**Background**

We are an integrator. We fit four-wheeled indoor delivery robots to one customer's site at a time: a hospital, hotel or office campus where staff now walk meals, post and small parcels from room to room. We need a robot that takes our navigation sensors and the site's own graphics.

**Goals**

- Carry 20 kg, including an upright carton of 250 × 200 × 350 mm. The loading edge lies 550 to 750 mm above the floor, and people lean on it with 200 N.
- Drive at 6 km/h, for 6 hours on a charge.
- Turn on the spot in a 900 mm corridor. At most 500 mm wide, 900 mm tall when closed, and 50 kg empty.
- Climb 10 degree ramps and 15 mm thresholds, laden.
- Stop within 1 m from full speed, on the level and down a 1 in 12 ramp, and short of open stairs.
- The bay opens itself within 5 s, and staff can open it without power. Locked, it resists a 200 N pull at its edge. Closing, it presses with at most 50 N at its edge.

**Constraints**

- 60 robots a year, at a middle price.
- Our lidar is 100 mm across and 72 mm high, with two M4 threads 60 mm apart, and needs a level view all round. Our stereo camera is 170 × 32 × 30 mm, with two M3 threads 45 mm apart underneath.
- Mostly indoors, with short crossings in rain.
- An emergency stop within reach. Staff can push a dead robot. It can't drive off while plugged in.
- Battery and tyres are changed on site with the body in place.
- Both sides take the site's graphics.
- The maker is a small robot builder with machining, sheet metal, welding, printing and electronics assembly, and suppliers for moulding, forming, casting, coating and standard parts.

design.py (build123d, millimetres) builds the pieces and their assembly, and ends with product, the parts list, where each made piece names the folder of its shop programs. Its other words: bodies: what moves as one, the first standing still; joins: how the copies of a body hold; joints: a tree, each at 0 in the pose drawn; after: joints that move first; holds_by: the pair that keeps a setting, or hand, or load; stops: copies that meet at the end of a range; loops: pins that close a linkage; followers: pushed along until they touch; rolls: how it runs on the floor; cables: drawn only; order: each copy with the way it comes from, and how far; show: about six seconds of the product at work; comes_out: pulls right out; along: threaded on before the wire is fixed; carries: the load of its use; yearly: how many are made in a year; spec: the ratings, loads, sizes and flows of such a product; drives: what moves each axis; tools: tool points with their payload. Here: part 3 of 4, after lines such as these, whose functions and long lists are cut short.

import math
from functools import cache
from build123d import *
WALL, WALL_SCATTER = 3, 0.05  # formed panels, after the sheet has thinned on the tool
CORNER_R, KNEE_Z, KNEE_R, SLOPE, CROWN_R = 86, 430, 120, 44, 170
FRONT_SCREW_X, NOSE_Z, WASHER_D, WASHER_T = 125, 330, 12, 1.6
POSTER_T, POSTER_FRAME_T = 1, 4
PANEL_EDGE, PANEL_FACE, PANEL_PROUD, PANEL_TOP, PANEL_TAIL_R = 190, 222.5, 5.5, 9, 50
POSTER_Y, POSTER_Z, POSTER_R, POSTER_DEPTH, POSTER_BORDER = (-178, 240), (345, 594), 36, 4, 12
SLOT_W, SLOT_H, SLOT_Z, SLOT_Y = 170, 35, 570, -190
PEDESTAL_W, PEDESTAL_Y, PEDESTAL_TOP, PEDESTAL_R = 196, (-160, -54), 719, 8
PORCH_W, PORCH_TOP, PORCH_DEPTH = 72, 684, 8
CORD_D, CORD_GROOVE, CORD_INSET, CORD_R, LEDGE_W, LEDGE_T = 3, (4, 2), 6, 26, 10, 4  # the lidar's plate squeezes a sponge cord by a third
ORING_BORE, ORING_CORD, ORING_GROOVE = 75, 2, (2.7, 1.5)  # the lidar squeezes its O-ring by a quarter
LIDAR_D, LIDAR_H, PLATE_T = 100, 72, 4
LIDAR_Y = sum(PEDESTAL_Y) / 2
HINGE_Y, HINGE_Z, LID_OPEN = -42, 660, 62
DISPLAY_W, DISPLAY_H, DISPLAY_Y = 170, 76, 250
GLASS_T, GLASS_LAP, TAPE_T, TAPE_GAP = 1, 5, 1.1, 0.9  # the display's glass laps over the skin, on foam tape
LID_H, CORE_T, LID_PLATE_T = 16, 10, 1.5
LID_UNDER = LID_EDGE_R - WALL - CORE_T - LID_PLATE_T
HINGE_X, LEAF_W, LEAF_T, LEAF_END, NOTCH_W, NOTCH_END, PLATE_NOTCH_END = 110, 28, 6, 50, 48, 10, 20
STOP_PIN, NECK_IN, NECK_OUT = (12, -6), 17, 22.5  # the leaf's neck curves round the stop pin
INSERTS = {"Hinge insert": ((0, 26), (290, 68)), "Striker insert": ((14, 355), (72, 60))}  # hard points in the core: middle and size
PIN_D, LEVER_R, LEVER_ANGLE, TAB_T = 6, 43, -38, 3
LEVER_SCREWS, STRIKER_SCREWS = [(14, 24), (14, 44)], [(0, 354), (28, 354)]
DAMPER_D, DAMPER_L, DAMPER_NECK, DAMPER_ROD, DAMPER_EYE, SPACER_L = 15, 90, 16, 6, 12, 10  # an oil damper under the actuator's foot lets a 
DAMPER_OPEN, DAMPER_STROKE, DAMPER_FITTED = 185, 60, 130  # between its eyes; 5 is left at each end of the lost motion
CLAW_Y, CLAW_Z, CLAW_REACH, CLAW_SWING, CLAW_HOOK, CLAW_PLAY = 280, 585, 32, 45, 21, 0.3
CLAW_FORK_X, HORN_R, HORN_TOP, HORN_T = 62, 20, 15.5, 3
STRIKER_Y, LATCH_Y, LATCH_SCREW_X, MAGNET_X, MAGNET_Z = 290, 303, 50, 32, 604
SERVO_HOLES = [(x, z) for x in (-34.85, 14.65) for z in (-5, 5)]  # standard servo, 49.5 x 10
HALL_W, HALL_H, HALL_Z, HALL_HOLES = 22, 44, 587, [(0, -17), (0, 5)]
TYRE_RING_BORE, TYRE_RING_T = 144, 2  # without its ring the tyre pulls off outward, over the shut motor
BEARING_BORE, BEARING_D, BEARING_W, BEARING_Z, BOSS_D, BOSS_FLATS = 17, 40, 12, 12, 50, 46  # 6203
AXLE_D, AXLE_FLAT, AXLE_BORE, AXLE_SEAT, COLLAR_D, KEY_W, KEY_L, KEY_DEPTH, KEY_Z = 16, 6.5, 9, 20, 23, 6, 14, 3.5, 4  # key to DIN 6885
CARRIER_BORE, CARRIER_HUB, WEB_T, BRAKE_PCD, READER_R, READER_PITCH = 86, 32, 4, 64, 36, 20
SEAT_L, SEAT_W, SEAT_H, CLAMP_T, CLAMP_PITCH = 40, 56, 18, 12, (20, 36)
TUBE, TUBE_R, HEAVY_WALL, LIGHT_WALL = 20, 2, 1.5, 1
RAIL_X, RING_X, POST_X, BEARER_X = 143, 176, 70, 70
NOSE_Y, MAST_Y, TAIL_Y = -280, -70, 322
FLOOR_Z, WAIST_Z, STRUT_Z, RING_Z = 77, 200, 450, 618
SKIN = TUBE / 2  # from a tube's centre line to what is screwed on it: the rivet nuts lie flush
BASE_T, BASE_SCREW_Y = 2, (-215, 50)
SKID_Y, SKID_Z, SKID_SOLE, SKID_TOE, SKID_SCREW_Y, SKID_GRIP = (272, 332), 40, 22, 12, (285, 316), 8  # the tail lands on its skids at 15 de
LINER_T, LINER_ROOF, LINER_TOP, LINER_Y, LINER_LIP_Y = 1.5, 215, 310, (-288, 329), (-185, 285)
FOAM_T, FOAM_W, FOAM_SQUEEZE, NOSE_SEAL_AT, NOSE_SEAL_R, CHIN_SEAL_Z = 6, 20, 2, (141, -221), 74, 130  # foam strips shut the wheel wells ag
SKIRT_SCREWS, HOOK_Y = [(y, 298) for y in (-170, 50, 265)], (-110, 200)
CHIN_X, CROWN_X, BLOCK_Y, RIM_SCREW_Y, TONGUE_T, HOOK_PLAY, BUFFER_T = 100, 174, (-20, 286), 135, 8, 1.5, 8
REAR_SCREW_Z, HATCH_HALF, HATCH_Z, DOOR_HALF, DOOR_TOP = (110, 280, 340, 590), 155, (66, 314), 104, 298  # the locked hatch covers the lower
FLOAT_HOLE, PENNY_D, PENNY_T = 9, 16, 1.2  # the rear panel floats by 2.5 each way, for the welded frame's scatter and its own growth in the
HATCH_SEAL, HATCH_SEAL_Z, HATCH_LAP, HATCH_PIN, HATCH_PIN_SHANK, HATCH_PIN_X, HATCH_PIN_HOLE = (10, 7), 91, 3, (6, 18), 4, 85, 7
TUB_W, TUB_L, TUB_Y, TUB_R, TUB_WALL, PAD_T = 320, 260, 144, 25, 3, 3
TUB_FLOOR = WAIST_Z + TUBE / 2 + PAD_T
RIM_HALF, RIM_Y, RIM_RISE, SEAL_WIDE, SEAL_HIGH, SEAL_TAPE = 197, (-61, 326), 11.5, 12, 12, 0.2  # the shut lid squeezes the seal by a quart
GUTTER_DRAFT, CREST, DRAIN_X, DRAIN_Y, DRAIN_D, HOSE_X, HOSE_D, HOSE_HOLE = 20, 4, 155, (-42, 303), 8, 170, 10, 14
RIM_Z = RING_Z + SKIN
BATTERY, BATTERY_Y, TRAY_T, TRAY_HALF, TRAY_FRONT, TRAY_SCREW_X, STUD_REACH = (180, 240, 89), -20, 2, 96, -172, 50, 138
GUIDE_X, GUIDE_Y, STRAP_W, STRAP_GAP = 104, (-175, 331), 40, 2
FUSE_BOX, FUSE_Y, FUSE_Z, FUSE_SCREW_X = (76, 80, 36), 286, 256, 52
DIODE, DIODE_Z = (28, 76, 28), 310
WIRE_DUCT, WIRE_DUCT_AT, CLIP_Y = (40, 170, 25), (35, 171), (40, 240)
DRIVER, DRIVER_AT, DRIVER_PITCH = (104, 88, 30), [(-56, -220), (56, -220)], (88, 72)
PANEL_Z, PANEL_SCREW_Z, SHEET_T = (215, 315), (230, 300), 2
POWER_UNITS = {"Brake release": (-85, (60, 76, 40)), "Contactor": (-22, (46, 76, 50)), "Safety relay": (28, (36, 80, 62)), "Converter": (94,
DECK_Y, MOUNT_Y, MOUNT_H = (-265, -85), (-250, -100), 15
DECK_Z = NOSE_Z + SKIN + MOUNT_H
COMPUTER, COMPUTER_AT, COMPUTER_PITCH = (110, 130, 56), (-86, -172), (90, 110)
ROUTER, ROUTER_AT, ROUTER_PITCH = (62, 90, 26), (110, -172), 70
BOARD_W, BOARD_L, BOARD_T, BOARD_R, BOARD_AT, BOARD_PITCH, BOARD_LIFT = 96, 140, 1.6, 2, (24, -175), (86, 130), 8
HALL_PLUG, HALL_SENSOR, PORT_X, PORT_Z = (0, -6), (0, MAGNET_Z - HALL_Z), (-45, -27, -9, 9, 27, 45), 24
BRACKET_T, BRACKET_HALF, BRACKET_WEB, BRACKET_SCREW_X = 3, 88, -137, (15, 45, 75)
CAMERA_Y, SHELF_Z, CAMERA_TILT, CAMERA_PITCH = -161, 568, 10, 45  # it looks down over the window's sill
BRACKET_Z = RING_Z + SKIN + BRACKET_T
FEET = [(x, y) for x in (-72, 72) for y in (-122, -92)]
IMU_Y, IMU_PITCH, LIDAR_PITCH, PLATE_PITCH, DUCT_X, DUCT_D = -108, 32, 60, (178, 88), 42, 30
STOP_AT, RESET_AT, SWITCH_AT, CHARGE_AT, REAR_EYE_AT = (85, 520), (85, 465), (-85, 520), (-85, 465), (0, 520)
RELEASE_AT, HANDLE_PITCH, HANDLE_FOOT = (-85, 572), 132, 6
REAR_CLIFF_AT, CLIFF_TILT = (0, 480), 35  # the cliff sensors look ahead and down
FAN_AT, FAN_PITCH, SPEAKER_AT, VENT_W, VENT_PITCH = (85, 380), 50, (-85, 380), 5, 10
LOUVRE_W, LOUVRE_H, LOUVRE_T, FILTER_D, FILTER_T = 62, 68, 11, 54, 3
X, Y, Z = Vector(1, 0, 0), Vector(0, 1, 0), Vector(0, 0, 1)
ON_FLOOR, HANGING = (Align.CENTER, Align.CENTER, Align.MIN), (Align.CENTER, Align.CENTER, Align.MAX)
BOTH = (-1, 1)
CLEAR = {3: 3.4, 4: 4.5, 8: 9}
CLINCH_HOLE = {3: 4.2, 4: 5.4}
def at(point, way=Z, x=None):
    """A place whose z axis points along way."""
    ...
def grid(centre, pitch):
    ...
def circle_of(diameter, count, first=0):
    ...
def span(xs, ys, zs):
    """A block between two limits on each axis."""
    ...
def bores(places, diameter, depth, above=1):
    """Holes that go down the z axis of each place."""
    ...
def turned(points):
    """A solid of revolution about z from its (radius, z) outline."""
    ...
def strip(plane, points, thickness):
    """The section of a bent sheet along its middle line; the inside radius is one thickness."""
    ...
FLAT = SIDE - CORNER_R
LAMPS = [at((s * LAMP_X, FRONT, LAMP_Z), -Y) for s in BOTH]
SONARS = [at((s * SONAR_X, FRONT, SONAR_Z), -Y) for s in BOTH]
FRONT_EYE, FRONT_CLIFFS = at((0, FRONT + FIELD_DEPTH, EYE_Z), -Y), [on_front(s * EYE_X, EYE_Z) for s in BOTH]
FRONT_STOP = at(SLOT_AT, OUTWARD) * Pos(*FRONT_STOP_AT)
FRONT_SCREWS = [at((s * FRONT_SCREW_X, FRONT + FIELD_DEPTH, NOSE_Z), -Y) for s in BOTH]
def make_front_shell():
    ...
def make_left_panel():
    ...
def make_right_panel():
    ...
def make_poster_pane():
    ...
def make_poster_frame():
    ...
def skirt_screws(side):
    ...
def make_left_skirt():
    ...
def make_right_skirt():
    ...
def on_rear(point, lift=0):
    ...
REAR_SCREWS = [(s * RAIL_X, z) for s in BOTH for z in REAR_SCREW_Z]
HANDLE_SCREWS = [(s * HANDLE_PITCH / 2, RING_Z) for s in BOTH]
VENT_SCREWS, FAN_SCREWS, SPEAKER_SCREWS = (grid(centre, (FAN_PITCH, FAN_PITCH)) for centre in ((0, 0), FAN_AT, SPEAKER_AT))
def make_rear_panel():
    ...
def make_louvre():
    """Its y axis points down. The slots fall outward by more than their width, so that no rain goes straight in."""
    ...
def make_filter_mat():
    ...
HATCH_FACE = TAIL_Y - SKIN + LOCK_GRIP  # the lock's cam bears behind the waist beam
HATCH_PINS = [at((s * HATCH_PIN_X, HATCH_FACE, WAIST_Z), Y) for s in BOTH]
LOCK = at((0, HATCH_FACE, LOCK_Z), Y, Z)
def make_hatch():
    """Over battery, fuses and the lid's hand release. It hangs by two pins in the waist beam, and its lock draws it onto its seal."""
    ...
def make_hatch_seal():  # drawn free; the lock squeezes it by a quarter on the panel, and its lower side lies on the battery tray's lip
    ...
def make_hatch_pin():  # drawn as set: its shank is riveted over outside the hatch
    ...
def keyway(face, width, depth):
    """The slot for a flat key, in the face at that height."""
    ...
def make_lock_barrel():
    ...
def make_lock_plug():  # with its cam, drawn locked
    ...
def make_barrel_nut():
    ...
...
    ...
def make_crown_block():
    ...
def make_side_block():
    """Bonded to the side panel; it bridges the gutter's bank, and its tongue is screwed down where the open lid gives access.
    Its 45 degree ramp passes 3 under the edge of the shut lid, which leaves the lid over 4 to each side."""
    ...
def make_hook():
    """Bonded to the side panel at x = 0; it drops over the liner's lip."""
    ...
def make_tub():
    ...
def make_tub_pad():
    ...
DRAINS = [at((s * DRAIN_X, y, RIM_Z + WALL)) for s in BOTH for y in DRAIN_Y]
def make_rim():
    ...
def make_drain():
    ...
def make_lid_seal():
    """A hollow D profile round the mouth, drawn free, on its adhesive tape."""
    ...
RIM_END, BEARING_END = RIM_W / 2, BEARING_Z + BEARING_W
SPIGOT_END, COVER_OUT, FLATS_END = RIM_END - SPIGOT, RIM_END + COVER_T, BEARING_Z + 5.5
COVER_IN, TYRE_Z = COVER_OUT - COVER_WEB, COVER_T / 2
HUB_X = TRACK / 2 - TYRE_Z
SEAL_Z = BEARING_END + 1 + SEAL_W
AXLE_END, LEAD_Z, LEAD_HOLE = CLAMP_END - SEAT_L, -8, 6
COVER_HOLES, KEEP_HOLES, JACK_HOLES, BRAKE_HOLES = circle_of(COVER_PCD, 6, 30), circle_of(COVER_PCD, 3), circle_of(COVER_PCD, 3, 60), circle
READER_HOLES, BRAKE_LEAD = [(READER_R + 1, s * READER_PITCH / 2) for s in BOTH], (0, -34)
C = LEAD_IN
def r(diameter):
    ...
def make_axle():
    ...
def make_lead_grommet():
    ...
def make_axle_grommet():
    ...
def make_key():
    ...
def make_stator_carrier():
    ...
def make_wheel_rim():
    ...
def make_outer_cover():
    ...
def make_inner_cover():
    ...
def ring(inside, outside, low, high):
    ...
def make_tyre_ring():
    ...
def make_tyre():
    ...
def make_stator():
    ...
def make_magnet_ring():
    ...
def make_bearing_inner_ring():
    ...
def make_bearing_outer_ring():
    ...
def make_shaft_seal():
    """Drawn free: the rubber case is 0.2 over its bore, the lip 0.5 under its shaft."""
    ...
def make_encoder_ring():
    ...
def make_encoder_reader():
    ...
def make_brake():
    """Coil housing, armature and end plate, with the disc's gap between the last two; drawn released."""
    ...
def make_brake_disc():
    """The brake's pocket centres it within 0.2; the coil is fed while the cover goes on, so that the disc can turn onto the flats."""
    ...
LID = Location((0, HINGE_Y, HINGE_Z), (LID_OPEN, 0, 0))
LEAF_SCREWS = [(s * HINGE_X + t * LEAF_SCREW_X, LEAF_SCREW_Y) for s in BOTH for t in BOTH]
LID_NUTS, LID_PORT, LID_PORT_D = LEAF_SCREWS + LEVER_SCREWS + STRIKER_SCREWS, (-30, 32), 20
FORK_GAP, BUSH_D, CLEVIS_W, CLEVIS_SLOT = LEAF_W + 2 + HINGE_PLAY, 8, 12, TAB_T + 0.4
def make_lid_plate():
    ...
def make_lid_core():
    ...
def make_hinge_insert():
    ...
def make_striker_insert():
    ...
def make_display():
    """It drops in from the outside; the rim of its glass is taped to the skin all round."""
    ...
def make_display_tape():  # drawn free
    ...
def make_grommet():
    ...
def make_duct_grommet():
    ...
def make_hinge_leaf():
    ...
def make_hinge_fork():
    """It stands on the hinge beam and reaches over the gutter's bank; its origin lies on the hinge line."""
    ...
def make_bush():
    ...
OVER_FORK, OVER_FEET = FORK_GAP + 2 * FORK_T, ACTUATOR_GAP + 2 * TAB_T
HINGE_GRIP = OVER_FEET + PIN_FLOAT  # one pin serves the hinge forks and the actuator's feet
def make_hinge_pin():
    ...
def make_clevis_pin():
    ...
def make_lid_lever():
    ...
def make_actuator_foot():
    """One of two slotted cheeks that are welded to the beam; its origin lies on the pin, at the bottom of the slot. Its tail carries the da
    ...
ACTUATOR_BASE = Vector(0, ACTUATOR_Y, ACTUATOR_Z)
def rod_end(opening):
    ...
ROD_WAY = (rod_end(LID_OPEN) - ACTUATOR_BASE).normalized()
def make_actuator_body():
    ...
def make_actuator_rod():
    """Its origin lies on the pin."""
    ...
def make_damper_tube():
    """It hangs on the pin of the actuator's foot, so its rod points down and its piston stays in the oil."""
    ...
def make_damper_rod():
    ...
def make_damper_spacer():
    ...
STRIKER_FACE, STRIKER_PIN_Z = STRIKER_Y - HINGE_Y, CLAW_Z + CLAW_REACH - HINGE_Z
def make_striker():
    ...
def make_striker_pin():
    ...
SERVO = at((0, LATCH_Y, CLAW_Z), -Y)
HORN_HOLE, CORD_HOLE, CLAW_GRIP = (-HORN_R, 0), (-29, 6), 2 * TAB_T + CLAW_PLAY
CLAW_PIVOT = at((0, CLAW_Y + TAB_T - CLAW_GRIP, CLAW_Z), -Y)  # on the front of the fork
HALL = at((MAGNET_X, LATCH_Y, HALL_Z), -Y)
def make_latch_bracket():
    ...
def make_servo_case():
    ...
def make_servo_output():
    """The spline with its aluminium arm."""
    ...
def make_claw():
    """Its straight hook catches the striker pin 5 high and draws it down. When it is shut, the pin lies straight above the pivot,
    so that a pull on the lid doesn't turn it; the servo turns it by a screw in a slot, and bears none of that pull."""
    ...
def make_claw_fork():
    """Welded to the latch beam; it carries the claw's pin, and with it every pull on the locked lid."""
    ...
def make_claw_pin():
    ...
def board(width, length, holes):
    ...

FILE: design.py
BOARD_HOLES = grid((0, 0), BOARD_PITCH)


@cache
def make_control_board():
    return board(BOARD_W, BOARD_L, BOARD_HOLES)


@cache
def make_hall_board():
    return board(HALL_W, HALL_H, HALL_HOLES)


TAPPED = 7  # depth of the threads under each unit


def unit(size, holes, thread=4, fins=0, sockets=(), radius=3):
    """A housed unit that stands on z = 0, with tapped holes underneath, cooling fins on top and sockets (middle, size)."""
    width, length, height = size
    with BuildPart() as case:
        with BuildSketch():
            RectangleRounded(width, length, radius)
        extrude(amount=height)
        chamfer(case.edges().group_by(Axis.Z)[-1], 1)
        if fins:
            with Locations((0, 0, height)):
                with GridLocations(7, 0, fins, 1):
                    Box(4, length, 12, mode=Mode.SUBTRACT)
        for middle, box in sockets:
            with Locations(middle):
                Box(*box, mode=Mode.SUBTRACT)
        add(bores([at((x, y, 0), -Z) for x, y in holes], thread, TAPPED), mode=Mode.SUBTRACT)
    return case.part


@cache
def make_battery():
    with BuildPart() as pack:
        Box(*BATTERY, align=ON_FLOOR)
        fillet(pack.edges(), 4)
        with Locations(*[(s * 45, BATTERY[1] / 2, 61) for s in BOTH]):  # keyed sockets: load and charge
            Box(22, 16, 11)
    return pack.part


@cache
def make_motor_driver():
    return unit(DRIVER, grid((0, 0), DRIVER_PITCH), fins=5, sockets=[((s * 36, y, DRIVER[2]), (26, 14, 10)) for s in BOTH for y in (-20, 0, 20)])


def power_unit(size, **features):
    return unit(size, POWER_HOLES, sockets=[((0, s * size[1] / 2, 18), (size[0] - 8, 6, 14)) for s in BOTH], **features)


@cache
def make_fuse_box():
    with BuildPart() as box:
        add(power_unit(FUSE_BOX))
        with Locations((0, 0, FUSE_BOX[2])):
            with GridLocations(32, 18, 2, 3):
                Box(19, 5, 12)  # blade fuses
    return box.part


@cache
def make_charge_diode():
    return power_unit(DIODE)


@cache
def make_brake_release():
    return power_unit(POWER_UNITS["Brake release"][1])


@cache
def make_contactor():
    return power_unit(POWER_UNITS["Contactor"][1], radius=4)


@cache
def make_safety_relay():
    return power_unit(POWER_UNITS["Safety relay"][1])


@cache
def make_converter():
    return power_unit(POWER_UNITS["Converter"][1], fins=9)


@cache
def make_computer():
    return unit(COMPUTER, grid((0, 0), COMPUTER_PITCH), fins=14, sockets=[((x, s * COMPUTER[1] / 2, PORT_Z), (12, 8, 16)) for s in BOTH for x in PORT_X])


@cache
def make_router():
    with BuildPart() as router:
        add(unit(ROUTER, ROUTER_HOLES, sockets=[((x, ROUTER[1] / 2, 14), (14, 8, 12)) for x in (-18, 0, 18)]))
        with Locations(*[(x, y, ROUTER[2]) for x, y in grid((0, -12), (44, 44))]):
            Cone(5, 3.5, 70, align=ON_FLOOR)  # antennas
    return router.part


@cache
def make_imu():
    return unit((42, 22, 9), [(s * IMU_PITCH / 2, 0) for s in BOTH], thread=3)


@cache
def make_stereo_camera():
    with BuildPart() as camera:
        with BuildSketch(Plane.XZ):
            with Locations((0, 15)):
                SlotOverall(SLOT_W, 30)
        extrude(amount=16, both=True)
        add(bores([at((s * 60, -16, 15), -Y) for s in BOTH], 18, 2), mode=Mode.SUBTRACT)  # lenses
        add(bores([at((s * CAMERA_PITCH / 2, 0, 0), -Z) for s in BOTH], 3, TAPPED), mode=Mode.SUBTRACT)
    return camera.part


@cache
def make_lidar():
    edge = r(LIDAR_D)
    with BuildPart() as lidar:
        add(turned([(0, 0), (edge - 1, 0), (edge, 1), (edge, 14), (edge - 2, 15), (edge - 2, LIDAR_H - 11), (edge, LIDAR_H - 10), (edge, LIDAR_H - 3), (edge - 3, LIDAR_H), (0, LIDAR_H)]))
        add(bores([at((s * LIDAR_PITCH / 2, 0, 0), -Z) for s in BOTH], 4, TAPPED), mode=Mode.SUBTRACT)
    return lidar.part


# Units that go through a panel: thread, pitch, length behind the panel's face, ring nut's diameter
BARRELS = {"Lamp": (24, 1.5, 24, 31), "Sonar": (18, 1, 20, 24), "Camera": (12, 1, 20, 16), "Stop button": (22, 1.5, 22, 29), "Main switch": (22, 1.5, 22, 29), "Reset button": (16, 1, 28, 21),
           "Release button": (16, 1, 28, 21), "Charge socket": (16, 1, 18, 21), "Cliff sensor": (12, 1, 20, 16)}
RING_NUT_H = 4
CONTACTS = {"Stop button": (30, 38, 47), "Main switch": (46, 46, 50)}  # blocks that clip on behind the ring nut: width, height, depth from the panel's face


def barrel(name, head):
    size, _, length, _ = BARRELS[name]
    with BuildPart() as body:
        add(turned([(0, -length), (r(size) - C, -length), (r(size), C - length), (r(size), 0), *head]))
        if name in CONTACTS:
            add(span((-2, 2), (-size, size), (-length, 4 - length)), mode=Mode.SUBTRACT)  # slot for the block's key
    return body.part


@cache
def ring_nut(name):
    size, _, _, outside = BARRELS[name]
    with BuildPart() as nut:
        add(ring(size, outside, -RING_NUT_H, 0))
        with PolarLocations(r(outside), 6):
            Box(1.6, 2.5, 2 * RING_NUT_H, mode=Mode.SUBTRACT)
    return nut.part


@cache
def contacts(name):
    (width, height, depth), (size, _, length, _) = CONTACTS[name], BARRELS[name]
    with BuildPart() as block:
        with BuildSketch(Plane.XY.offset(6 - length)):
            RectangleRounded(width, height, 3)
        extrude(amount=length - 6 - depth)
        add(bores([at((0, 0, 0))], size + 0.1, length), mode=Mode.SUBTRACT)
        add(span((-1.95, 1.95), (-size / 2 - 1, size / 2 + 1), (-length, 4 - length)))
    return block.part


@cache
def make_lamp():
    return barrel("Lamp", [(22.5, 0), (22.5, 2), (20, 4), (10, 5), (8, 3), (0, 3)])


@cache
def make_camera():
    return barrel("Camera", [(11, 0), (11, 2), (9, 4), (5, 4), (4, 3), (0, 3.5)])


@cache
def make_stop_button():
    return barrel("Stop button", [(14.75, 0), (14.75, 11), (11, 11), (11, 20), (20, 20), (20, 32), (15, 37), (0, 39)])


@cache
def make_main_switch():
    with BuildPart() as switch:
        add(barrel("Main switch", [(18, 0), (18, 5), (14, 8), (10, 8), (10, 19), (9, 20), (0, 20)]))
        add(keyway(20, 7.8, 16.5), mode=Mode.SUBTRACT)
    return switch.part


@cache
def make_reset_button():
    return barrel("Reset button", [(9.5, 0), (9, 2), (6.5, 2), (6.5, 1.4), (0, 1.4)])


@cache
def make_release_button():
    with BuildPart() as button:
        add(barrel("Release button", [(9.5, 0), (9, 2), (6.5, 2), (6.5, 5), (0, 5)]))
        add(keyway(5, 6, 12), mode=Mode.SUBTRACT)
    return button.part


@cache
def make_charge_socket():
    with BuildPart() as socket:
        add(barrel("Charge socket", [(10, 0), (10, 2), (8, 2), (8, 7), (6.3, 7), (6.3, -3), (5.3, -3), (5.3, 5), (0, 5)]))
        add(bores([at((x, y, 5)) for x, y in circle_of(6.5, 3)], 1.8, 8), mode=Mode.SUBTRACT)  # the contacts lie sunk
    return socket.part


@cache
def make_charge_cap():
    """Drawn free, 0.8 under the socket's collar; its strap ends on the socket's flange."""
    with BuildPart() as cap:
        add(turned([(0, 7), (7.6, 7), (7.6, 3.5), (8.4, 2.5), (10, 2.5), (10, 9), (0, 9)]))
        extrude(strip(Plane.YZ, [(9, 8), (22, 8), (22, 1), (10, 1)], 1), amount=2, both=True)
    return cap.part

@cache
def make_sonar():
    return barrel("Sonar", [(11.5, 0), (11, 1.5), (8, 1.5), (8, 1), (0, 1)])


@cache
def make_cliff_sensor():
    """Its y axis points up, and its window looks down by CLIFF_TILT."""
    with BuildPart() as sensor:
        add(barrel("Cliff sensor", [(11, 0), (11, 2), (9, 4), (0, 4)]))
        add(bores([Location((0, 0, 3), (CLIFF_TILT, 0, 0))], 9, 2.5, above=10), mode=Mode.SUBTRACT)
    return sensor.part


FAN_T, GUARD_T = 15, 4


@cache
def make_fan():
    with BuildPart() as fan:
        with BuildSketch():
            RectangleRounded(60, 60, 5)
            Circle(28.5, mode=Mode.SUBTRACT)
            with Locations(*VENT_SCREWS):
                Circle(CLEAR[4] / 2, mode=Mode.SUBTRACT)
        extrude(amount=FAN_T)
        with PolarLocations(20, 4, start_angle=45):
            Box(19, 3, 2, align=ON_FLOOR)  # struts
        Cylinder(12.5, FAN_T - 1, align=ON_FLOOR)
        with PolarLocations(19, 7):
            with Locations(Location((0, 0, 8), (40, 0, 0))):
                Box(16, 13, 1)  # blades
    return fan.part


@cache
def make_fan_guard():
    with BuildPart() as guard:
        with BuildSketch():
            RectangleRounded(60, 60, 5)
            for diameter in (56, 43, 30):
                Circle(r(diameter), mode=Mode.SUBTRACT)
                Circle(r(diameter) - 5)
            Rectangle(58, 2)
            Rectangle(2, 58)
            with Locations(*VENT_SCREWS):
                Circle(CLEAR[4] / 2, mode=Mode.SUBTRACT)
        extrude(amount=GUARD_T)
    return guard.part


@cache
def make_wire_duct():
    """Its back lies on x = 0."""
    deep, length, high = WIRE_DUCT
    with BuildPart() as duct:
        with BuildSketch(Plane.XZ):
            Rectangle(deep, high, align=(Align.MAX, Align.CENTER))
            offset(amount=-1, mode=Mode.SUBTRACT)
        extrude(amount=length / 2, both=True)
        with Locations((-deep / 2, 0, 0)):
            with GridLocations(0, 20, 1, 8):
                Box(deep - 12, 8, high, mode=Mode.SUBTRACT)
    return duct.part


@cache
def make_cable_clip():
    with BuildPart() as clip:
        with BuildSketch(Plane.XZ):
            RectangleRounded(16, 13, 1.5, align=(Align.CENTER, Align.MAX))
            offset(amount=-1, mode=Mode.SUBTRACT)
            with Locations((-7.5, -3)):  # the cables are pushed in here
                Rectangle(2, 2, mode=Mode.SUBTRACT)
        extrude(amount=7, both=True)
    return clip.part


@cache
def make_speaker():
    with BuildPart() as speaker:
        add(unit((60, 60, 26), VENT_SCREWS))
        Cone(24, 9, 8, align=ON_FLOOR, mode=Mode.SUBTRACT)
    return speaker.part


@cache
def make_rubber_mount():
    with BuildPart() as mount:
        add(turned([(0, -10), (2, -10), (2, 0), (7.5, 0), (7.5, 1.5), (6.5, MOUNT_H / 2), (7.5, MOUNT_H - 1.5), (7.5, MOUNT_H), (0, MOUNT_H)]))
        add(bores([at((0, 0, MOUNT_H))], 4, TAPPED), mode=Mode.SUBTRACT)
    return mount.part


# ---------------------------------------------------------------- Fasteners

BUTTON, SUNK, SECURE = "ISO7380", "ISO10642", "button head security screw with a pin in its hexagon socket,"


def shank(size, length):
    return [(0, -length), (0.38 * size, -length), (r(size), 0.12 * size - length)]


def socket_screw(outline, across_flats, depth, pinned):
    with BuildPart() as screw:
        add(turned(outline))
        with BuildSketch(Plane.XY.offset(outline[-1][1])):
            RegularPolygon(across_flats / 2, 6, major_radius=False)
            if pinned:
                Circle(across_flats / 5, mode=Mode.SUBTRACT)
        extrude(amount=-depth, mode=Mode.SUBTRACT)
    return screw.part


@cache
def screw(standard, size, length):
    if standard in (BUTTON, SECURE):
        head, high = 0.95 * size, 0.55 * size
        top = [(r(size), 0), (head, 0), (head, 0.15 * high), (0.9 * head, 0.4 * high), (0.42 * head, high), (0, high)]
    elif standard == SUNK:
        top = [(r(size), -0.62 * size), (1.12 * size, 0), (0, 0)]
    else:
        top = [(r(size), 0), (6.5, 0), (6.5, 0.9 * size), (5.8, size), (0, size)]
    return socket_screw(shank(size, length) + top, {3: 2, 4: 2.5, 8: 6}[size], 0.35 * size, standard == SECURE)


@cache
def rivet_nut(wall):
    """Drawn as set: its head flush, its fold behind the tube's wall."""
    body, head = r(RIVET_NUT_HOLE), r(RIVET_NUT_HEAD)
    fold = [(body, -wall), (body + 1, -wall), (body + 1, -wall - 1.2), (body, -wall - 1.2)]
    return turned([(2.35, 0), (head, 0), (body, body - head), *fold, (body, -8.6), (2.6, -9), (2, -9), (2, -4.5), (2.35, -4.5)])


@cache
def clinch_nut(size):
    body, high = {3: (6.3, 1.5), 4: (7.9, 2)}[size]
    return turned([(r(size), -0.9), (r(CLINCH_HOLE[size]), -0.9), (r(CLINCH_HOLE[size]), 0), (r(body), 0), (r(body), high), (r(size), high)])


@cache
def standoff(length):
    return ring(3, CLINCH_HOLE[3], 0, length)


@cache
def make_washer():
    return ring(4.3, WASHER_D, 0, WASHER_T)


@cache
def make_rear_washer():
    return ring(4.3, PENNY_D, 0, PENNY_T)


@cache
def make_insert():
    return ring(4, 5, -8, 0)


@cache
def make_stud():
    return turned([(0, 0), (2, 0), (2, 11.5), (1.55, 12), (0, 12)])


@cache
def make_lock_nut():
    with BuildPart() as nut:
        with BuildSketch():
            RegularPolygon(3.5, 6, major_radius=False)
        extrude(amount=3.2)
        with Locations((0, 0, 3.2)):
            Cone(3.3, 2.8, 1.8, align=ON_FLOOR)
        Cylinder(2, 12, mode=Mode.SUBTRACT)
    return nut.part


@cache
def make_clip():
    with BuildPart() as clip:
        with BuildSketch():
            Circle(4.5)
            Circle(2, mode=Mode.SUBTRACT)
            Rectangle(5, 3.34, align=(Align.MIN, Align.CENTER), mode=Mode.SUBTRACT)
        extrude(amount=0.7)
    return clip.part


@cache
def make_magnet():
    with BuildPart() as magnet:
        Cylinder(3, 3, align=ON_FLOOR)
        chamfer(magnet.edges().filter_by(GeomType.CIRCLE), 0.15)
    return magnet.part


# ---------------------------------------------------------------- Where each copy stands

HOME = [Location()]
WHEEL_NAMES = ["front right wheel", "front left wheel", "rear right wheel", "rear left wheel"]
HUBS = [at((s * HUB_X, t * AXLE_Y, AXLE_Z), X * s, Z) for t in BOTH for s in BOTH]
FLIP = Rot(180, 0, 0)
SEATS = [Pos(s * (FRAME_HALF - SEAT_L / 2), t * AXLE_Y, FLOOR_TOP) for t in BOTH for s in BOTH]
CAP_LIFT = GROOVE_Z + AXLE_FLAT
HINGES = [Pos(s * HINGE_X, HINGE_Y, HINGE_Z) for s in BOTH]
DAMPER_BASE = ACTUATOR_BASE - Z * DAMPER_FITTED
# Hinges, stops, the actuator's foot and the damper's
HINGE_PINS = [at((s * HINGE_X + HINGE_GRIP / 2, HINGE_Y + y, HINGE_Z + z), X) for y, z in ((0, 0), STOP_PIN) for s in BOTH] + [at(p + X * HINGE_GRIP / 2, X) for p in (ACTUATOR_BASE, DAMPER_BASE)]
CLEVIS_PIN = at(rod_end(LID_OPEN) - X * CLEVIS_W / 2, -X)
HORN = SERVO * Rot(0, 0, CLAW_SWING)
CLAW = HORN * Pos(0, 0, LATCH_Y - CLAW_Y - TAB_T)
CHIN_BLOCKS, CROWN_BLOCKS = ([Pos(p.position + Z * TUBE) for p in holes] for holes in (CHIN_HOLES, CROWN_HOLES))
PLATE_TOP, POSTER_X = PEDESTAL_TOP + PLATE_T, PANEL_FACE - POSTER_DEPTH
EYES, CLIFFS = [FRONT_EYE, PORCH_EYE, on_rear(REAR_EYE_AT)], [*FRONT_CLIFFS, on_rear(REAR_CLIFF_AT) * Rot(0, 0, 180)]
PANEL_UNITS = {"Lamp": LAMPS, "Sonar": SONARS, "Camera": EYES, "Stop button": [on_rear(STOP_AT), FRONT_STOP], "Main switch": [on_rear(SWITCH_AT)], "Reset button": [on_rear(RESET_AT)],
               "Release button": [on_rear(RELEASE_AT)], "Charge socket": [on_rear(CHARGE_AT)], "Cliff sensor": CLIFFS}


def lifted(places, height):
    return [p * Pos(0, 0, height) for p in places]


def on_side(x, y, z):
    """A place whose x axis points to the nearer side of the robot."""
    return Location((x, y, z), (0, 0, 0 if x > 0 else 180))


def wall_at(place):
    return WALL_OF[tube_under(place)[0]]


def under_lid(points, depth):
    return [LID * at((x, y, LID_UNDER - depth), -Z) for x, y in points]


def nut_seat(name, place):
    """A ring nut bears with its rim where the front shell curves."""
    reach, radius = r(BARRELS[name][3]), CORNER_R - WALL
    if place.position.Y < NOSE_Y + 20 and abs(place.position.X) + reach > FLAT:
        reach = min(reach, abs(place.position.X) + reach - FLAT)
        return place * Pos(0, 0, -WALL - radius + math.sqrt(radius**2 - reach**2))
    return place * Pos(0, 0, -WALL)


# Standard, size, length and places
SCREWS = {
    "Base screw": (SECURE, 4, 12, lifted(FIXINGS["base"], BASE_T)),
    "Skid screw": (SECURE, 4, 20, lifted(FIXINGS["skid"], BASE_T + SKID_GRIP)),
    "Driver screw": (BUTTON, 4, 8, DRIVER_SCREWS),
    "Guide screw": (SUNK, 4, 20, lifted(FIXINGS["guide"], GUIDE_H)),
    "Upper post screw": (SUNK, 4, 20, lifted(POSTS, TUBE + GUIDE_H)),
    "Lower post screw": (BUTTON, 4, 8, [p * FLIP for p in lifted(POSTS, -BASE_T)]),
    "Power unit screw": (BUTTON, 4, 8, POWER_SCREWS),
    "Power panel screw": (BUTTON, 4, 12, lifted(FIXINGS["power"], SHEET_T)),
    "Fuse box screw": (BUTTON, 4, 8, FUSE_SCREWS),
    "Fuse bracket screw": (BUTTON, 4, 12, lifted(FIXINGS["fuse"], SHEET_T)),
    "Liner screw": (BUTTON, 4, 12, lifted(FIXINGS["liner"], LINER_T)),
    "Reader screw": (BUTTON, 3, 6, [h * at((x, y, -WEB_T - 2.5), -Z) for h in HUBS for x, y in READER_HOLES]),
    "Brake screw": (BUTTON, 4, 10, [h * at((x, y, -WEB_T), -Z) for h in HUBS for x, y in BRAKE_HOLES]),
    "Inner cover screw": (SUNK, 4, 10, [h * FLIP * Pos(x, y, COVER_OUT) for h in HUBS for x, y in COVER_HOLES]),
    "Outer cover screw": (SUNK, 3, 10, [h * Pos(x, y, COVER_OUT) for h in HUBS for x, y in KEEP_HOLES]),
    "Tyre ring screw": (BUTTON, 4, 12, [h * Pos(x, y, COVER_OUT + TYRE_RING_T) for h in HUBS for x, y in COVER_HOLES]),
    "Clamp bolt": ("ISO4762", 8, 25, [p * Pos(x, y, CAP_LIFT + CLAMP_T) for p in SEATS for x, y in CLAMP_BOLTS]),
    "Deck unit screw": (BUTTON, 4, 8, DECK_SCREWS),
    "Board screw": (BUTTON, 3, 6, lifted(BOARD_POSTS, SHEET_T + BOARD_LIFT + BOARD_T)),
    "Deck screw": (BUTTON, 4, 8, lifted(FIXINGS["deck"], MOUNT_H + SHEET_T)),
    "Sensor screw": (BUTTON, 3, 8, CAMERA_SCREWS + IMU_SCREWS),
    "Bracket screw": (BUTTON, 4, 16, lifted(FIXINGS["bracket"], BRACKET_T)),
    "Servo screw": (BUTTON, 3, 8, [SERVO * Pos(x, y, 2.5) for x, y in SERVO_HOLES]),
    "Claw screw": (BUTTON, 3, 10, [HORN * Pos(*HORN_HOLE, HORN_TOP - HORN_T) * FLIP]),
    "Hall board screw": (BUTTON, 3, 6, [HALL * Pos(x, y, 3 + BOARD_T) for x, y in HALL_HOLES]),
    "Latch screw": (BUTTON, 4, 12, lifted(FIXINGS["latch"], SHEET_T)),
    "Skirt screw": (SUNK, 3, 8, skirt_screws(-1) + skirt_screws(1)),
    "Front screw": (BUTTON, 4, 16, lifted(FRONT_SCREWS, WASHER_T)),
    "Shell screw": (BUTTON, 4, 10, [p * Pos(0, 0, wall_at(p) - TUBE) for p in CHIN_HOLES + CROWN_HOLES]),
    "Pedestal screw": (BUTTON, 4, 12, [Pos(x, y, BRACKET_Z + 5) for x, y in FEET]),
    "Lidar screw": (BUTTON, 4, 10, [at((x, y, PEDESTAL_TOP), -Z) for x, y in LIDAR_SCREWS]),
    "Lidar plate screw": (SUNK, 4, 12, [Pos(x, y, PLATE_TOP) for x, y in PLATE_SCREWS]),
    "Fan screw": (BUTTON, 4, 40, [on_rear(p, LOUVRE_T) for p in FAN_SCREWS]),
    "Speaker screw": (BUTTON, 4, 20, [on_rear(p, LOUVRE_T) for p in SPEAKER_SCREWS]),
    "Rear screw": (SECURE, 4, 16, [on_rear(p, PENNY_T) for p in REAR_SCREWS]),
    "Handle screw": (SECURE, 4, 20, [on_rear(p, HANDLE_FOOT) for p in HANDLE_SCREWS]),
    "Side screw": (BUTTON, 4, 25, lifted(FIXINGS["side"], WALL + TONGUE_T)),
    "Rim screw": (BUTTON, 4, 16, lifted(FIXINGS["rim"], WALL)),
    "Lid bracket screw": (BUTTON, 4, 8, under_lid(LEVER_SCREWS + STRIKER_SCREWS, TAB_T)),
    "Leaf screw": (BUTTON, 4, 10, under_lid(LEAF_SCREWS, LEAF_T)),
    "Tray screw": (BUTTON, 4, 12, lifted(FIXINGS["tray"], TRAY_T)),
}

AT = {
    **{name: [Pos(*middle) for middle in middles] for name, (_, _, middles) in TUBES.items()},
    "Axle seat": SEATS,
    "Axle cap": lifted(SEATS, CAP_LIFT),
    "Heavy rivet nut": [p for p in RIVET_NUTS if wall_at(p) == HEAVY_WALL],
    "Light rivet nut": [p for p in RIVET_NUTS if wall_at(p) == LIGHT_WALL],
    "Base plate": HOME,
    "Tail skid": [Pos(s * RAIL_X, 0, 0) for s in BOTH],
    "Left liner": HOME,
    "Right liner": HOME,
    "Liner nut": [at((s * LINER_LIP_X, y, z), X * -s) for s in BOTH for y, z in SKIRT_SCREWS],
    **dict.fromkeys(("Nose seal", "Tail seal"), [Location((0, 0, LINER_ROOF + LINER_T + FOAM_T / 2), (0, 90 - 90 * s, 0)) for s in BOTH]),
    "Chin seal": [Pos(s * (LINER_X + LINER_T + FOAM_T / 2), 0, 0) for s in BOTH],
    "Hose grommet": [Pos(s * HOSE_X, y, LINER_ROOF) for s in BOTH for y in DRAIN_Y],
    "Wire duct": [on_side(s * LINER_X, *WIRE_DUCT_AT) for s in BOTH],
    "Cable clip": [on_side(s * RING_X, y, RING_Z - SKIN) for s in BOTH for y in CLIP_Y],
    "Buffer": [Pos(0, NOSE_Y - TUBE / 2, FLOOR_Z)],
    "Tray guide": [Location((s * GUIDE_X, 0, FLOOR_TOP + GUIDE_H / 2), (0, 90 - 90 * s, 0)) for s in BOTH],
    "Guide post": POSTS,
    "Battery tray": HOME,
    "Stud": STUDS,
    "Battery": [Pos(0, BATTERY_Y, TRAY_TOP)],
    "Battery strap": [Pos(0, BATTERY_Y, TRAY_TOP)],
    "Strap pad": [Pos(0, BATTERY_Y, TRAY_TOP + BATTERY[2] + STRAP_GAP)],
    "Strap nut": lifted(STUDS, TRAY_T + SHEET_T),
    "Axle": HUBS,
    "Key": HUBS,
    "Stator carrier": HUBS,
    "Stator": HUBS,
    "Encoder reader": HUBS,
    "Brake": HUBS,
    "Brake disc": HUBS,
    "Lead grommet": [h * at((s * r(COLLAR_D), 0, LEAD_Z), X * s) for h in HUBS for s in BOTH],
    "Axle grommet": [h * at((0, 0, AXLE_END), -Z) for h in HUBS],
    "Bearing inner ring": [h * Pos(0, 0, z) for h in HUBS for z in (-BEARING_END, BEARING_Z)],
    "Bearing outer ring": [h * Pos(0, 0, z) for h in HUBS for z in (-BEARING_END, BEARING_Z)],
    "Shaft seal": lifted(HUBS, -SEAL_Z),
    "Encoder ring": HUBS,
    "Inner cover": [h * FLIP for h in HUBS],
    "Outer cover": HUBS,
    "Wheel rim": HUBS,
    "Magnet ring": HUBS,
    "Tyre": lifted(HUBS, TYRE_Z),
    "Tyre ring": HUBS,
    "Motor driver": [Pos(x, y, BASE_TOP) for x, y in DRIVER_AT],
    "Power panel": HOME,
    **{name: [place] for name, place in POWER_PLACES.items()},
    "Fuse bracket": HOME,
    "Fuse box": [FUSE_PLACE],
    "Charge diode": [DIODE_PLACE],
    "Rubber mount": FIXINGS["deck"],
    "Deck": HOME,
    "Board standoff": BOARD_POSTS,
    "Control board": [Pos(*BOARD_AT, DECK_Z + SHEET_T + BOARD_LIFT)],
    "Computer": [Pos(*COMPUTER_AT, DECK_Z + SHEET_T)],
    "Router": [Pos(*ROUTER_AT, DECK_Z + SHEET_T)],
    "Sensor bracket": HOME,
    "Bracket nut": FOOT_NUTS,
    "Duct grommet": lifted(DUCTS, -BRACKET_T),
    "Stereo camera": [CAMERA_SEAT],
    "Imu": [Pos(0, IMU_Y, BRACKET_Z)],
    "Actuator foot": [Pos(ACTUATOR_BASE + X * s * (OVER_FEET - TAB_T) / 2) for s in BOTH],
    "Actuator body": [at(ACTUATOR_BASE, ROD_WAY)],
    "Actuator rod": [at(rod_end(LID_OPEN), ROD_WAY)],
    "Damper tube": [Pos(ACTUATOR_BASE)],
    "Damper rod": [Pos(DAMPER_BASE)],
    "Damper spacer": [at(DAMPER_BASE + X * s * DAMPER_ROD / 2, X * s) for s in BOTH],
    "Clevis pin": [CLEVIS_PIN],
    "Hinge fork": HINGES,
    "Hinge leaf": [LID * Pos(s * HINGE_X, 0, 0) for s in BOTH],
    "Bush": [h * at((t * LEAF_W / 2, 0, 0), X * t) for h in HINGES for t in BOTH],
    "Hinge pin": HINGE_PINS,
    "Clip": lifted(HINGE_PINS, -HINGE_GRIP - 0.82) + lifted([CLEVIS_PIN], -CLEVIS_W - 0.82) + lifted([CLAW_PIVOT], -CLAW_GRIP - 0.82),
    "Latch bracket": HOME,
    "Servo nut": [SERVO * at((x, y, -SHEET_T), -Z) for x, y in SERVO_HOLES],
    "Hall standoff": [HALL * Pos(x, y, -SHEET_T) for x, y in HALL_HOLES],
    "Hall board": lifted([HALL], 3),
    "Servo case": [SERVO],
    "Servo output": [HORN],
    "Claw fork": HOME,
    "Claw pin": [CLAW_PIVOT],
    "Claw": [CLAW],
    "Left skirt": HOME,
    "Right skirt": HOME,
    "Front shell": HOME,
    "Chin block": CHIN_BLOCKS,
    "Crown block": CROWN_BLOCKS,
    "Shell insert": [p * FLIP for p in CHIN_BLOCKS + CROWN_BLOCKS],
    "Bezel": HOME,
    "Slot window": [WINDOW_SEAT.location],
    "Front washer": FRONT_SCREWS,
    **PANEL_UNITS,
    **{f"{name} nut": [nut_seat(name, p) for p in places] for name, places in PANEL_UNITS.items()},
    **{f"{name} contacts": PANEL_UNITS[name] for name in CONTACTS},
    "Charge cap": PANEL_UNITS["Charge socket"],
    "Upstand": HOME,
    "Pedestal": HOME,
    "Pedestal gasket": HOME,
    "Pedestal insert": [Pos(x, y, PEDESTAL_TOP) for x, y in PLATE_SCREWS],
    "Porch window": [Pos(0, PEDESTAL_Y[0] + PORCH_DEPTH, 0)],
    "Plate seal": [Pos(0, 0, PEDESTAL_TOP - CORD_GROOVE[1] + CORD_D / 2)],
    "Lidar plate": HOME,
    "Lidar seal": [Pos(0, LIDAR_Y, PLATE_TOP - ORING_GROOVE[1] + ORING_CORD / 2)],
    "Lidar": [Pos(0, LIDAR_Y, PLATE_TOP)],
    "Rear panel": HOME,
    "Rear washer": [on_rear(p) for p in REAR_SCREWS],
    **dict.fromkeys(("Louvre", "Filter mat"), [on_rear(SPEAKER_AT), on_rear(FAN_AT)]),
    "Fan": [on_rear(FAN_AT, -WALL) * FLIP],
    "Fan guard": [on_rear(FAN_AT, -WALL - FAN_T) * FLIP],
    "Fan nut": [on_rear(p, -WALL - FAN_T - GUARD_T) * FLIP for p in FAN_SCREWS],
    "Speaker": [on_rear(SPEAKER_AT, -WALL) * FLIP],
    "Hatch": [Pos(0, HATCH_FACE, 0)],
    "Hatch seal": [at((0, HATCH_FACE - SHEET_T, (HATCH_SEAL_Z + DOOR_TOP + HATCH_LAP) / 2), -Y)],
    "Hatch pin": HATCH_PINS,
    **dict.fromkeys(("Lock barrel", "Lock plug", "Barrel nut"), [LOCK]),
    "Handle": [on_rear((0, RING_Z))],
    "Left panel": HOME,
    "Right panel": HOME,
    "Poster pane": [Pos(s * (POSTER_X + POSTER_T / 2), 0, 0) for s in BOTH],
    "Poster frame": [Pos(s * (POSTER_X + POSTER_T + POSTER_FRAME_T / 2), 0, 0) for s in BOTH],
    "Side block": [on_side(*p.position) for p in lifted(FIXINGS["side"], WALL)],
    "Hook": [on_side(s * (PANEL_FACE - WALL), y, LINER_TOP + HOOK_PLAY) for s in BOTH for y in HOOK_Y],
    "Tub pad": [Pos(s * BEARER_X, TUB_Y, TUB_FLOOR - PAD_T) for s in BOTH],
    "Tub": [Pos(0, TUB_Y, TUB_FLOOR)],
    "Rim": HOME,
    "Drain": DRAINS,
    "Lid seal": [Pos(0, TUB_Y, RIM_Z + RIM_RISE + WALL)],
    "Lid skin": [LID],
    "Lid core": [LID],
    **{name: [LID] for name in INSERTS},
    "Lid plate": [LID],
    "Lid nut": [LID * Pos(x, y, LID_UNDER + LID_PLATE_T) for x, y in LID_NUTS],
    **dict.fromkeys(("Display", "Display tape"), [LID * Pos(0, DISPLAY_Y, TAPE_GAP)]),
    "Grommet": [LID * Pos(*LID_PORT, LID_UNDER)],
    "Lid lever": [LID],
    "Striker": [LID],
    "Striker pin": [LID * at((0, STRIKER_FACE + TAB_T, STRIKER_PIN_Z), Y)],
    "Magnet": [LID * at((MAGNET_X, STRIKER_FACE, MAGNET_Z - HINGE_Z), Y)],
    **{name: places for name, (*_, places) in SCREWS.items()},
}

if __name__ == "__main__":
    assembly = Compound(children=[
        *[p * make_rail() for p in AT["Rail"]],  # Rail
        *[p * make_bumper_beam() for p in AT["Bumper beam"]],  # Bumper beam
        *[p * make_axle_beam() for p in AT["Axle beam"]],  # Axle beam
        *[p * make_tail_beam() for p in AT["Tail beam"]],  # Tail beam
        *[p * make_front_upright() for p in AT["Front upright"]],  # Front upright
        *[p * make_rear_upright() for p in AT["Rear upright"]],  # Rear upright
        *[p * make_waist_beam() for p in AT["Waist beam"]],  # Waist beam
        *[p * make_bearer() for p in AT["Bearer"]],  # Bearer
        *[p * make_actuator_beam() for p in AT["Actuator beam"]],  # Actuator beam
        *[p * make_hinge_beam() for p in AT["Hinge beam"]],  # Hinge beam
        *[p * make_latch_beam() for p in AT["Latch beam"]],  # Latch beam
        *[p * make_top_rail() for p in AT["Top rail"]],  # Top rail
        *[p * make_nose_post() for p in AT["Nose post"]],  # Nose post
        *[p * make_nose_beam() for p in AT["Nose beam"]],  # Nose beam
        *[p * make_nose_rail() for p in AT["Nose rail"]],  # Nose rail
        *[p * make_axle_seat() for p in AT["Axle seat"]],  # Axle seat
        *[p * make_axle_cap() for p in AT["Axle cap"]],  # Axle cap
        *[p * rivet_nut(HEAVY_WALL) for p in AT["Heavy rivet nut"]],  # Heavy rivet nut
        *[p * rivet_nut(LIGHT_WALL) for p in AT["Light rivet nut"]],  # Light rivet nut
        *[p * make_base_plate() for p in AT["Base plate"]],  # Base plate
        *[p * make_tail_skid() for p in AT["Tail skid"]],  # Tail skid
        *[p * make_left_liner() for p in AT["Left liner"]],  # Left liner
        *[p * make_right_liner() for p in AT["Right liner"]],  # Right liner
        *[p * clinch_nut(3) for p in AT["Liner nut"]],  # Liner nut
        *[p * make_nose_seal() for p in AT["Nose seal"]],  # Nose seal
        *[p * make_tail_seal() for p in AT["Tail seal"]],  # Tail seal
        *[p * make_chin_seal() for p in AT["Chin seal"]],  # Chin seal
        *[p * make_hose_grommet() for p in AT["Hose grommet"]],  # Hose grommet
        *[p * make_wire_duct() for p in AT["Wire duct"]],  # Wire duct
        *[p * make_cable_clip() for p in AT["Cable clip"]],  # Cable clip
        *[p * make_buffer() for p in AT["Buffer"]],  # Buffer
        *[p * make_tray_guide() for p in AT["Tray guide"]],  # Tray guide
        *[p * make_guide_post() for p in AT["Guide post"]],  # Guide post
        *[p * make_battery_tray() for p in AT["Battery tray"]],  # Battery tray
        *[p * make_stud() for p in AT["Stud"]],  # Stud
        *[p * make_battery() for p in AT["Battery"]],  # Battery
        *[p * make_battery_strap() for p in AT["Battery strap"]],  # Battery strap
        *[p * make_strap_pad() for p in AT["Strap pad"]],  # Strap pad
        *[p * make_lock_nut() for p in AT["Strap nut"]],  # Strap nut
        *[p * make_axle() for p in AT["Axle"]],  # Axle
        *[p * make_key() for p in AT["Key"]],  # Key
        *[p * make_stator_carrier() for p in AT["Stator carrier"]],  # Stator carrier
        *[p * make_stator() for p in AT["Stator"]],  # Stator
        *[p * make_encoder_reader() for p in AT["Encoder reader"]],  # Encoder reader
        *[p * make_brake() for p in AT["Brake"]],  # Brake

        *[p * make_brake_disc() for p in AT["Brake disc"]],  # Brake disc
        *[p * make_lead_grommet() for p in AT["Lead grommet"]],  # Lead grommet
        *[p * make_axle_grommet() for p in AT["Axle grommet"]],  # Axle grommet
        *[p * make_bearing_inner_ring() for p in AT["Bearing inner ring"]],  # Bearing inner ring
        *[p * make_bearing_outer_ring() for p in AT["Bearing outer ring"]],  # Bearing outer ring
        *[p * make_shaft_seal() for p in AT["Shaft seal"]],  # Shaft seal
        *[p * make_encoder_ring() for p in AT["Encoder ring"]],  # Encoder ring
        *[p * make_inner_cover() for p in AT["Inner cover"]],  # Inner cover
        *[p * make_outer_cover() for p in AT["Outer cover"]],  # Outer cover
        *[p * make_wheel_rim() for p in AT["Wheel rim"]],  # Wheel rim
        *[p * make_magnet_ring() for p in AT["Magnet ring"]],  # Magnet ring
        *[p * make_tyre() for p in AT["Tyre"]],  # Tyre
        *[p * make_tyre_ring() for p in AT["Tyre ring"]],  # Tyre ring
        *[p * make_motor_driver() for p in AT["Motor driver"]],  # Motor driver
        *[p * make_power_panel() for p in AT["Power panel"]],  # Power panel
        *[p * make_brake_release() for p in AT["Brake release"]],  # Brake release
        *[p * make_contactor() for p in AT["Contactor"]],  # Contactor
        *[p * make_safety_relay() for p in AT["Safety relay"]],  # Safety relay
        *[p * make_converter() for p in AT["Converter"]],  # Converter
        *[p * make_fuse_bracket() for p in AT["Fuse bracket"]],  # Fuse bracket
        *[p * make_fuse_box() for p in AT["Fuse box"]],  # Fuse box
        *[p * make_charge_diode() for p in AT["Charge diode"]],  # Charge diode
        *[p * make_rubber_mount() for p in AT["Rubber mount"]],  # Rubber mount
        *[p * make_deck() for p in AT["Deck"]],  # Deck
        *[p * standoff(10) for p in AT["Board standoff"]],  # Board standoff
        *[p * make_control_board() for p in AT["Control board"]],  # Control board
        *[p * make_computer() for p in AT["Computer"]],  # Computer
        *[p * make_router() for p in AT["Router"]],  # Router
        *[p * make_sensor_bracket() for p in AT["Sensor bracket"]],  # Sensor bracket
        *[p * clinch_nut(4) for p in AT["Bracket nut"]],  # Bracket nut
        *[p * make_duct_grommet() for p in AT["Duct grommet"]],  # Duct grommet
        *[p * make_stereo_camera() for p in AT["Stereo camera"]],  # Stereo camera
        *[p * make_imu() for p in AT["Imu"]],  # Imu
        *[p * make_actuator_foot() for p in AT["Actuator foot"]],  # Actuator foot
        *[p * make_actuator_body() for p in AT["Actuator body"]],  # Actuator body
        *[p * make_actuator_rod() for p in AT["Actuator rod"]],  # Actuator rod
        *[p * make_damper_tube() for p in AT["Damper tube"]],  # Damper tube
        *[p * make_damper_rod() for p in AT["Damper rod"]],  # Damper rod
        *[p * make_damper_spacer() for p in AT["Damper spacer"]],  # Damper spacer
        *[p * make_clevis_pin() for p in AT["Clevis pin"]],  # Clevis pin
        *[p * make_hinge_fork() for p in AT["Hinge fork"]],  # Hinge fork
        *[p * make_hinge_leaf() for p in AT["Hinge leaf"]],  # Hinge leaf
        *[p * make_bush() for p in AT["Bush"]],  # Bush
        *[p * make_hinge_pin() for p in AT["Hinge pin"]],  # Hinge pin
        *[p * make_clip() for p in AT["Clip"]],  # Clip
        *[p * make_latch_bracket() for p in AT["Latch bracket"]],  # Latch bracket
        *[p * clinch_nut(3) for p in AT["Servo nut"]],  # Servo nut
        *[p * standoff(5) for p in AT["Hall standoff"]],  # Hall standoff
        *[p * make_hall_board() for p in AT["Hall board"]],  # Hall board
        *[p * make_servo_case() for p in AT["Servo case"]],  # Servo case
        *[p * make_servo_output() for p in AT["Servo output"]],  # Servo output
        *[p * make_claw_fork() for p in AT["Claw fork"]],  # Claw fork
        *[p * make_claw_pin() for p in AT["Claw pin"]],  # Claw pin
        *[p * make_claw() for p in AT["Claw"]],  # Claw
        *[p * make_left_skirt() for p in AT["Left skirt"]],  # Left skirt
        *[p * make_right_skirt() for p in AT["Right skirt"]],  # Right skirt
        *[p * make_front_shell() for p in AT["Front shell"]],  # Front shell
        *[p * make_chin_block() for p in AT["Chin block"]],  # Chin block
        *[p * make_crown_block() for p in AT["Crown block"]],  # Crown block
        *[p * make_insert() for p in AT["Shell insert"]],  # Shell insert
        *[p * make_bezel() for p in AT["Bezel"]],  # Bezel
        *[p * make_slot_window() for p in AT["Slot window"]],  # Slot window
        *[p * make_washer() for p in AT["Front washer"]],  # Front washer
        *[p * make_lamp() for p in AT["Lamp"]],  # Lamp
        *[p * make_sonar() for p in AT["Sonar"]],  # Sonar
        *[p * make_camera() for p in AT["Camera"]],  # Camera
        *[p * make_stop_button() for p in AT["Stop button"]],  # Stop button
        *[p * make_main_switch() for p in AT["Main switch"]],  # Main switch
        *[p * make_reset_button() for p in AT["Reset button"]],  # Reset button
        *[p * make_release_button() for p in AT["Release button"]],  # Release button
        *[p * make_charge_socket() for p in AT["Charge socket"]],  # Charge socket
        *[p * make_cliff_sensor() for p in AT["Cliff sensor"]],  # Cliff sensor
        *[p * ring_nut("Lamp") for p in AT["Lamp nut"]],  # Lamp nut
        *[p * ring_nut("Sonar") for p in AT["Sonar nut"]],  # Sonar nut
        *[p * ring_nut("Camera") for p in AT["Camera nut"]],  # Camera nut
        *[p * ring_nut("Stop button") for p in AT["Stop button nut"]],  # Stop button nut
        *[p * ring_nut("Main switch") for p in AT["Main switch nut"]],  # Main switch nut
        *[p * ring_nut("Reset button") for p in AT["Reset button nut"]],  # Reset button nut
        *[p * ring_nut("Release button") for p in AT["Release button nut"]],  # Release button nut
        *[p * ring_nut("Charge socket") for p in AT["Charge socket nut"]],  # Charge socket nut
        *[p * ring_nut("Cliff sensor") for p in AT["Cliff sensor nut"]],  # Cliff sensor nut
        *[p * contacts("Stop button") for p in AT["Stop button contacts"]],  # Stop button contacts
        *[p * contacts("Main switch") for p in AT["Main switch contacts"]],  # Main switch contacts
        *[p * make_charge_cap() for p in AT["Charge cap"]],  # Charge cap
        *[p * make_upstand() for p in AT["Upstand"]],  # Upstand
        *[p * make_pedestal() for p in AT["Pedestal"]],  # Pedestal
        *[p * make_pedestal_gasket() for p in AT["Pedestal gasket"]],  # Pedestal gasket
        *[p * make_insert() for p in AT["Pedestal insert"]],  # Pedestal insert
        *[p * make_porch_window() for p in AT["Porch window"]],  # Porch window
        *[p * make_plate_seal() for p in AT["Plate seal"]],  # Plate seal
        *[p * make_lidar_plate() for p in AT["Lidar plate"]],  # Lidar plate
        *[p * make_lidar_seal() for p in AT["Lidar seal"]],  # Lidar seal
        *[p * make_lidar() for p in AT["Lidar"]],  # Lidar
        *[p * make_rear_panel() for p in AT["Rear panel"]],  # Rear panel
        *[p * make_rear_washer() for p in AT["Rear washer"]],  # Rear washer
        *[p * make_louvre() for p in AT["Louvre"]],  # Louvre
        *[p * make_filter_mat() for p in AT["Filter mat"]],  # Filter mat
        *[p * make_fan() for p in AT["Fan"]],  # Fan
        *[p * make_fan_guard() for p in AT["Fan guard"]],  # Fan guard
        *[p * make_lock_nut() for p in AT["Fan nut"]],  # Fan nut
        *[p * make_speaker() for p in AT["Speaker"]],  # Speaker
        *[p * make_hatch() for p in AT["Hatch"]],  # Hatch
        *[p * make_hatch_seal() for p in AT["Hatch seal"]],  # Hatch seal
        *[p * make_hatch_pin() for p in AT["Hatch pin"]],  # Hatch pin
        *[p * make_lock_barrel() for p in AT["Lock barrel"]],  # Lock barrel
        *[p * make_lock_plug() for p in AT["Lock plug"]],  # Lock plug
        *[p * make_barrel_nut() for p in AT["Barrel nut"]],  # Barrel nut
        *[p * make_handle() for p in AT["Handle"]],  # Handle
        *[p * make_left_panel() for p in AT["Left panel"]],  # Left panel
        *[p * make_right_panel() for p in AT["Right panel"]],  # Right panel
        *[p * make_poster_pane() for p in AT["Poster pane"]],  # Poster pane
        *[p * make_poster_frame() for p in AT["Poster frame"]],  # Poster frame
        *[p * make_side_block() for p in AT["Side block"]],  # Side block
        *[p * make_hook() for p in AT["Hook"]],  # Hook
        *[p * make_tub_pad() for p in AT["Tub pad"]],  # Tub pad
        *[p * make_tub() for p in AT["Tub"]],  # Tub
        *[p * make_rim() for p in AT["Rim"]],  # Rim
        *[p * make_drain() for p in AT["Drain"]],  # Drain
        *[p * make_lid_seal() for p in AT["Lid seal"]],  # Lid seal
        *[p * make_lid_skin() for p in AT["Lid skin"]],  # Lid skin
        *[p * make_lid_core() for p in AT["Lid core"]],  # Lid core
        *[p * make_hinge_insert() for p in AT["Hinge insert"]],  # Hinge insert
        *[p * make_striker_insert() for p in AT["Striker insert"]],  # Striker insert
        *[p * make_lid_plate() for p in AT["Lid plate"]],  # Lid plate
        *[p * clinch_nut(4) for p in AT["Lid nut"]],  # Lid nut
        *[p * make_display() for p in AT["Display"]],  # Display
        *[p * make_display_tape() for p in AT["Display tape"]],  # Display tape
        *[p * make_grommet() for p in AT["Grommet"]],  # Grommet
        *[p * make_lid_lever() for p in AT["Lid lever"]],  # Lid lever
        *[p * make_striker() for p in AT["Striker"]],  # Striker
        *[p * make_striker_pin() for p in AT["Striker pin"]],  # Striker pin
        *[p * make_magnet() for p in AT["Magnet"]],  # Magnet
        *[p * screw(*SCREWS["Base screw"][:3]) for p in AT["Base screw"]],  # Base screw
        *[p * screw(*SCREWS["Skid screw"][:3]) for p in AT["Skid screw"]],  # Skid screw
        *[p * screw(*SCREWS["Driver screw"][:3]) for p in AT["Driver screw"]],  # Driver screw
        *[p * screw(*SCREWS["Guide screw"][:3]) for p in AT["Guide screw"]],  # Guide screw
        *[p * screw(*SCREWS["Upper post screw"][:3]) for p in AT["Upper post screw"]],  # Upper post screw
        *[p * screw(*SCREWS["Lower post screw"][:3]) for p in AT["Lower post screw"]],  # Lower post screw
        *[p * screw(*SCREWS["Power unit screw"][:3]) for p in AT["Power unit screw"]],  # Power unit screw
        *[p * screw(*SCREWS["Power panel screw"][:3]) for p in AT["Power panel screw"]],  # Power panel screw
        *[p * screw(*SCREWS["Fuse box screw"][:3]) for p in AT["Fuse box screw"]],  # Fuse box screw
        *[p * screw(*SCREWS["Fuse bracket screw"][:3]) for p in AT["Fuse bracket screw"]],  # Fuse bracket screw
        *[p * screw(*SCREWS["Liner screw"][:3]) for p in AT["Liner screw"]],  # Liner screw
        *[p * screw(*SCREWS["Reader screw"][:3]) for p in AT["Reader screw"]],  # Reader screw
        *[p * screw(*SCREWS["Brake screw"][:3]) for p in AT["Brake screw"]],  # Brake screw
        *[p * screw(*SCREWS["Inner cover screw"][:3]) for p in AT["Inner cover screw"]],  # Inner cover screw
        *[p * screw(*SCREWS["Outer cover screw"][:3]) for p in AT["Outer cover screw"]],  # Outer cover screw
        *[p * screw(*SCREWS["Tyre ring screw"][:3]) for p in AT["Tyre ring screw"]],  # Tyre ring screw
        *[p * screw(*SCREWS["Clamp bolt"][:3]) for p in AT["Clamp bolt"]],  # Clamp bolt
        *[p * screw(*SCREWS["Deck unit screw"][:3]) for p in AT["Deck unit screw"]],  # Deck unit screw
        *[p * screw(*SCREWS["Board screw"][:3]) for p in AT["Board screw"]],  # Board screw
        *[p * screw(*SCREWS["Deck screw"][:3]) for p in AT["Deck screw"]],  # Deck screw
        *[p * screw(*SCREWS["Sensor screw"][:3]) for p in AT["Sensor screw"]],  # Sensor screw
        *[p * screw(*SCREWS["Bracket screw"][:3]) for p in AT["Bracket screw"]],  # Bracket screw
        *[p * screw(*SCREWS["Servo screw"][:3]) for p in AT["Servo screw"]],  # Servo screw
        *[p * screw(*SCREWS["Claw screw"][:3]) for p in AT["Claw screw"]],  # Claw screw
        *[p * screw(*SCREWS["Hall board screw"][:3]) for p in AT["Hall board screw"]],  # Hall board screw
        *[p * screw(*SCREWS["Latch screw"][:3]) for p in AT["Latch screw"]],  # Latch screw
        *[p * screw(*SCREWS["Skirt screw"][:3]) for p in AT["Skirt screw"]],  # Skirt screw
        *[p * screw(*SCREWS["Front screw"][:3]) for p in AT["Front screw"]],  # Front screw
        *[p * screw(*SCREWS["Shell screw"][:3]) for p in AT["Shell screw"]],  # Shell screw
        *[p * screw(*SCREWS["Pedestal screw"][:3]) for p in AT["Pedestal screw"]],  # Pedestal screw
        *[p * screw(*SCREWS["Lidar screw"][:3]) for p in AT["Lidar screw"]],  # Lidar screw
        *[p * screw(*SCREWS["Lidar plate screw"][:3]) for p in AT["Lidar plate screw"]],  # Lidar plate screw
        *[p * screw(*SCREWS["Fan screw"][:3]) for p in AT["Fan screw"]],  # Fan screw
        *[p * screw(*SCREWS["Speaker screw"][:3]) for p in AT["Speaker screw"]],  # Speaker screw
        *[p * screw(*SCREWS["Rear screw"][:3]) for p in AT["Rear screw"]],  # Rear screw
        *[p * screw(*SCREWS["Handle screw"][:3]) for p in AT["Handle screw"]],  # Handle screw
        *[p * screw(*SCREWS["Side screw"][:3]) for p in AT["Side screw"]],  # Side screw
        *[p * screw(*SCREWS["Rim screw"][:3]) for p in AT["Rim screw"]],  # Rim screw
        *[p * screw(*SCREWS["Lid bracket screw"][:3]) for p in AT["Lid bracket screw"]],  # Lid bracket screw
        *[p * screw(*SCREWS["Leaf screw"][:3]) for p in AT["Leaf screw"]],  # Leaf screw
        *[p * screw(*SCREWS["Tray screw"][:3]) for p in AT["Tray screw"]],  # Tray screw
    ])
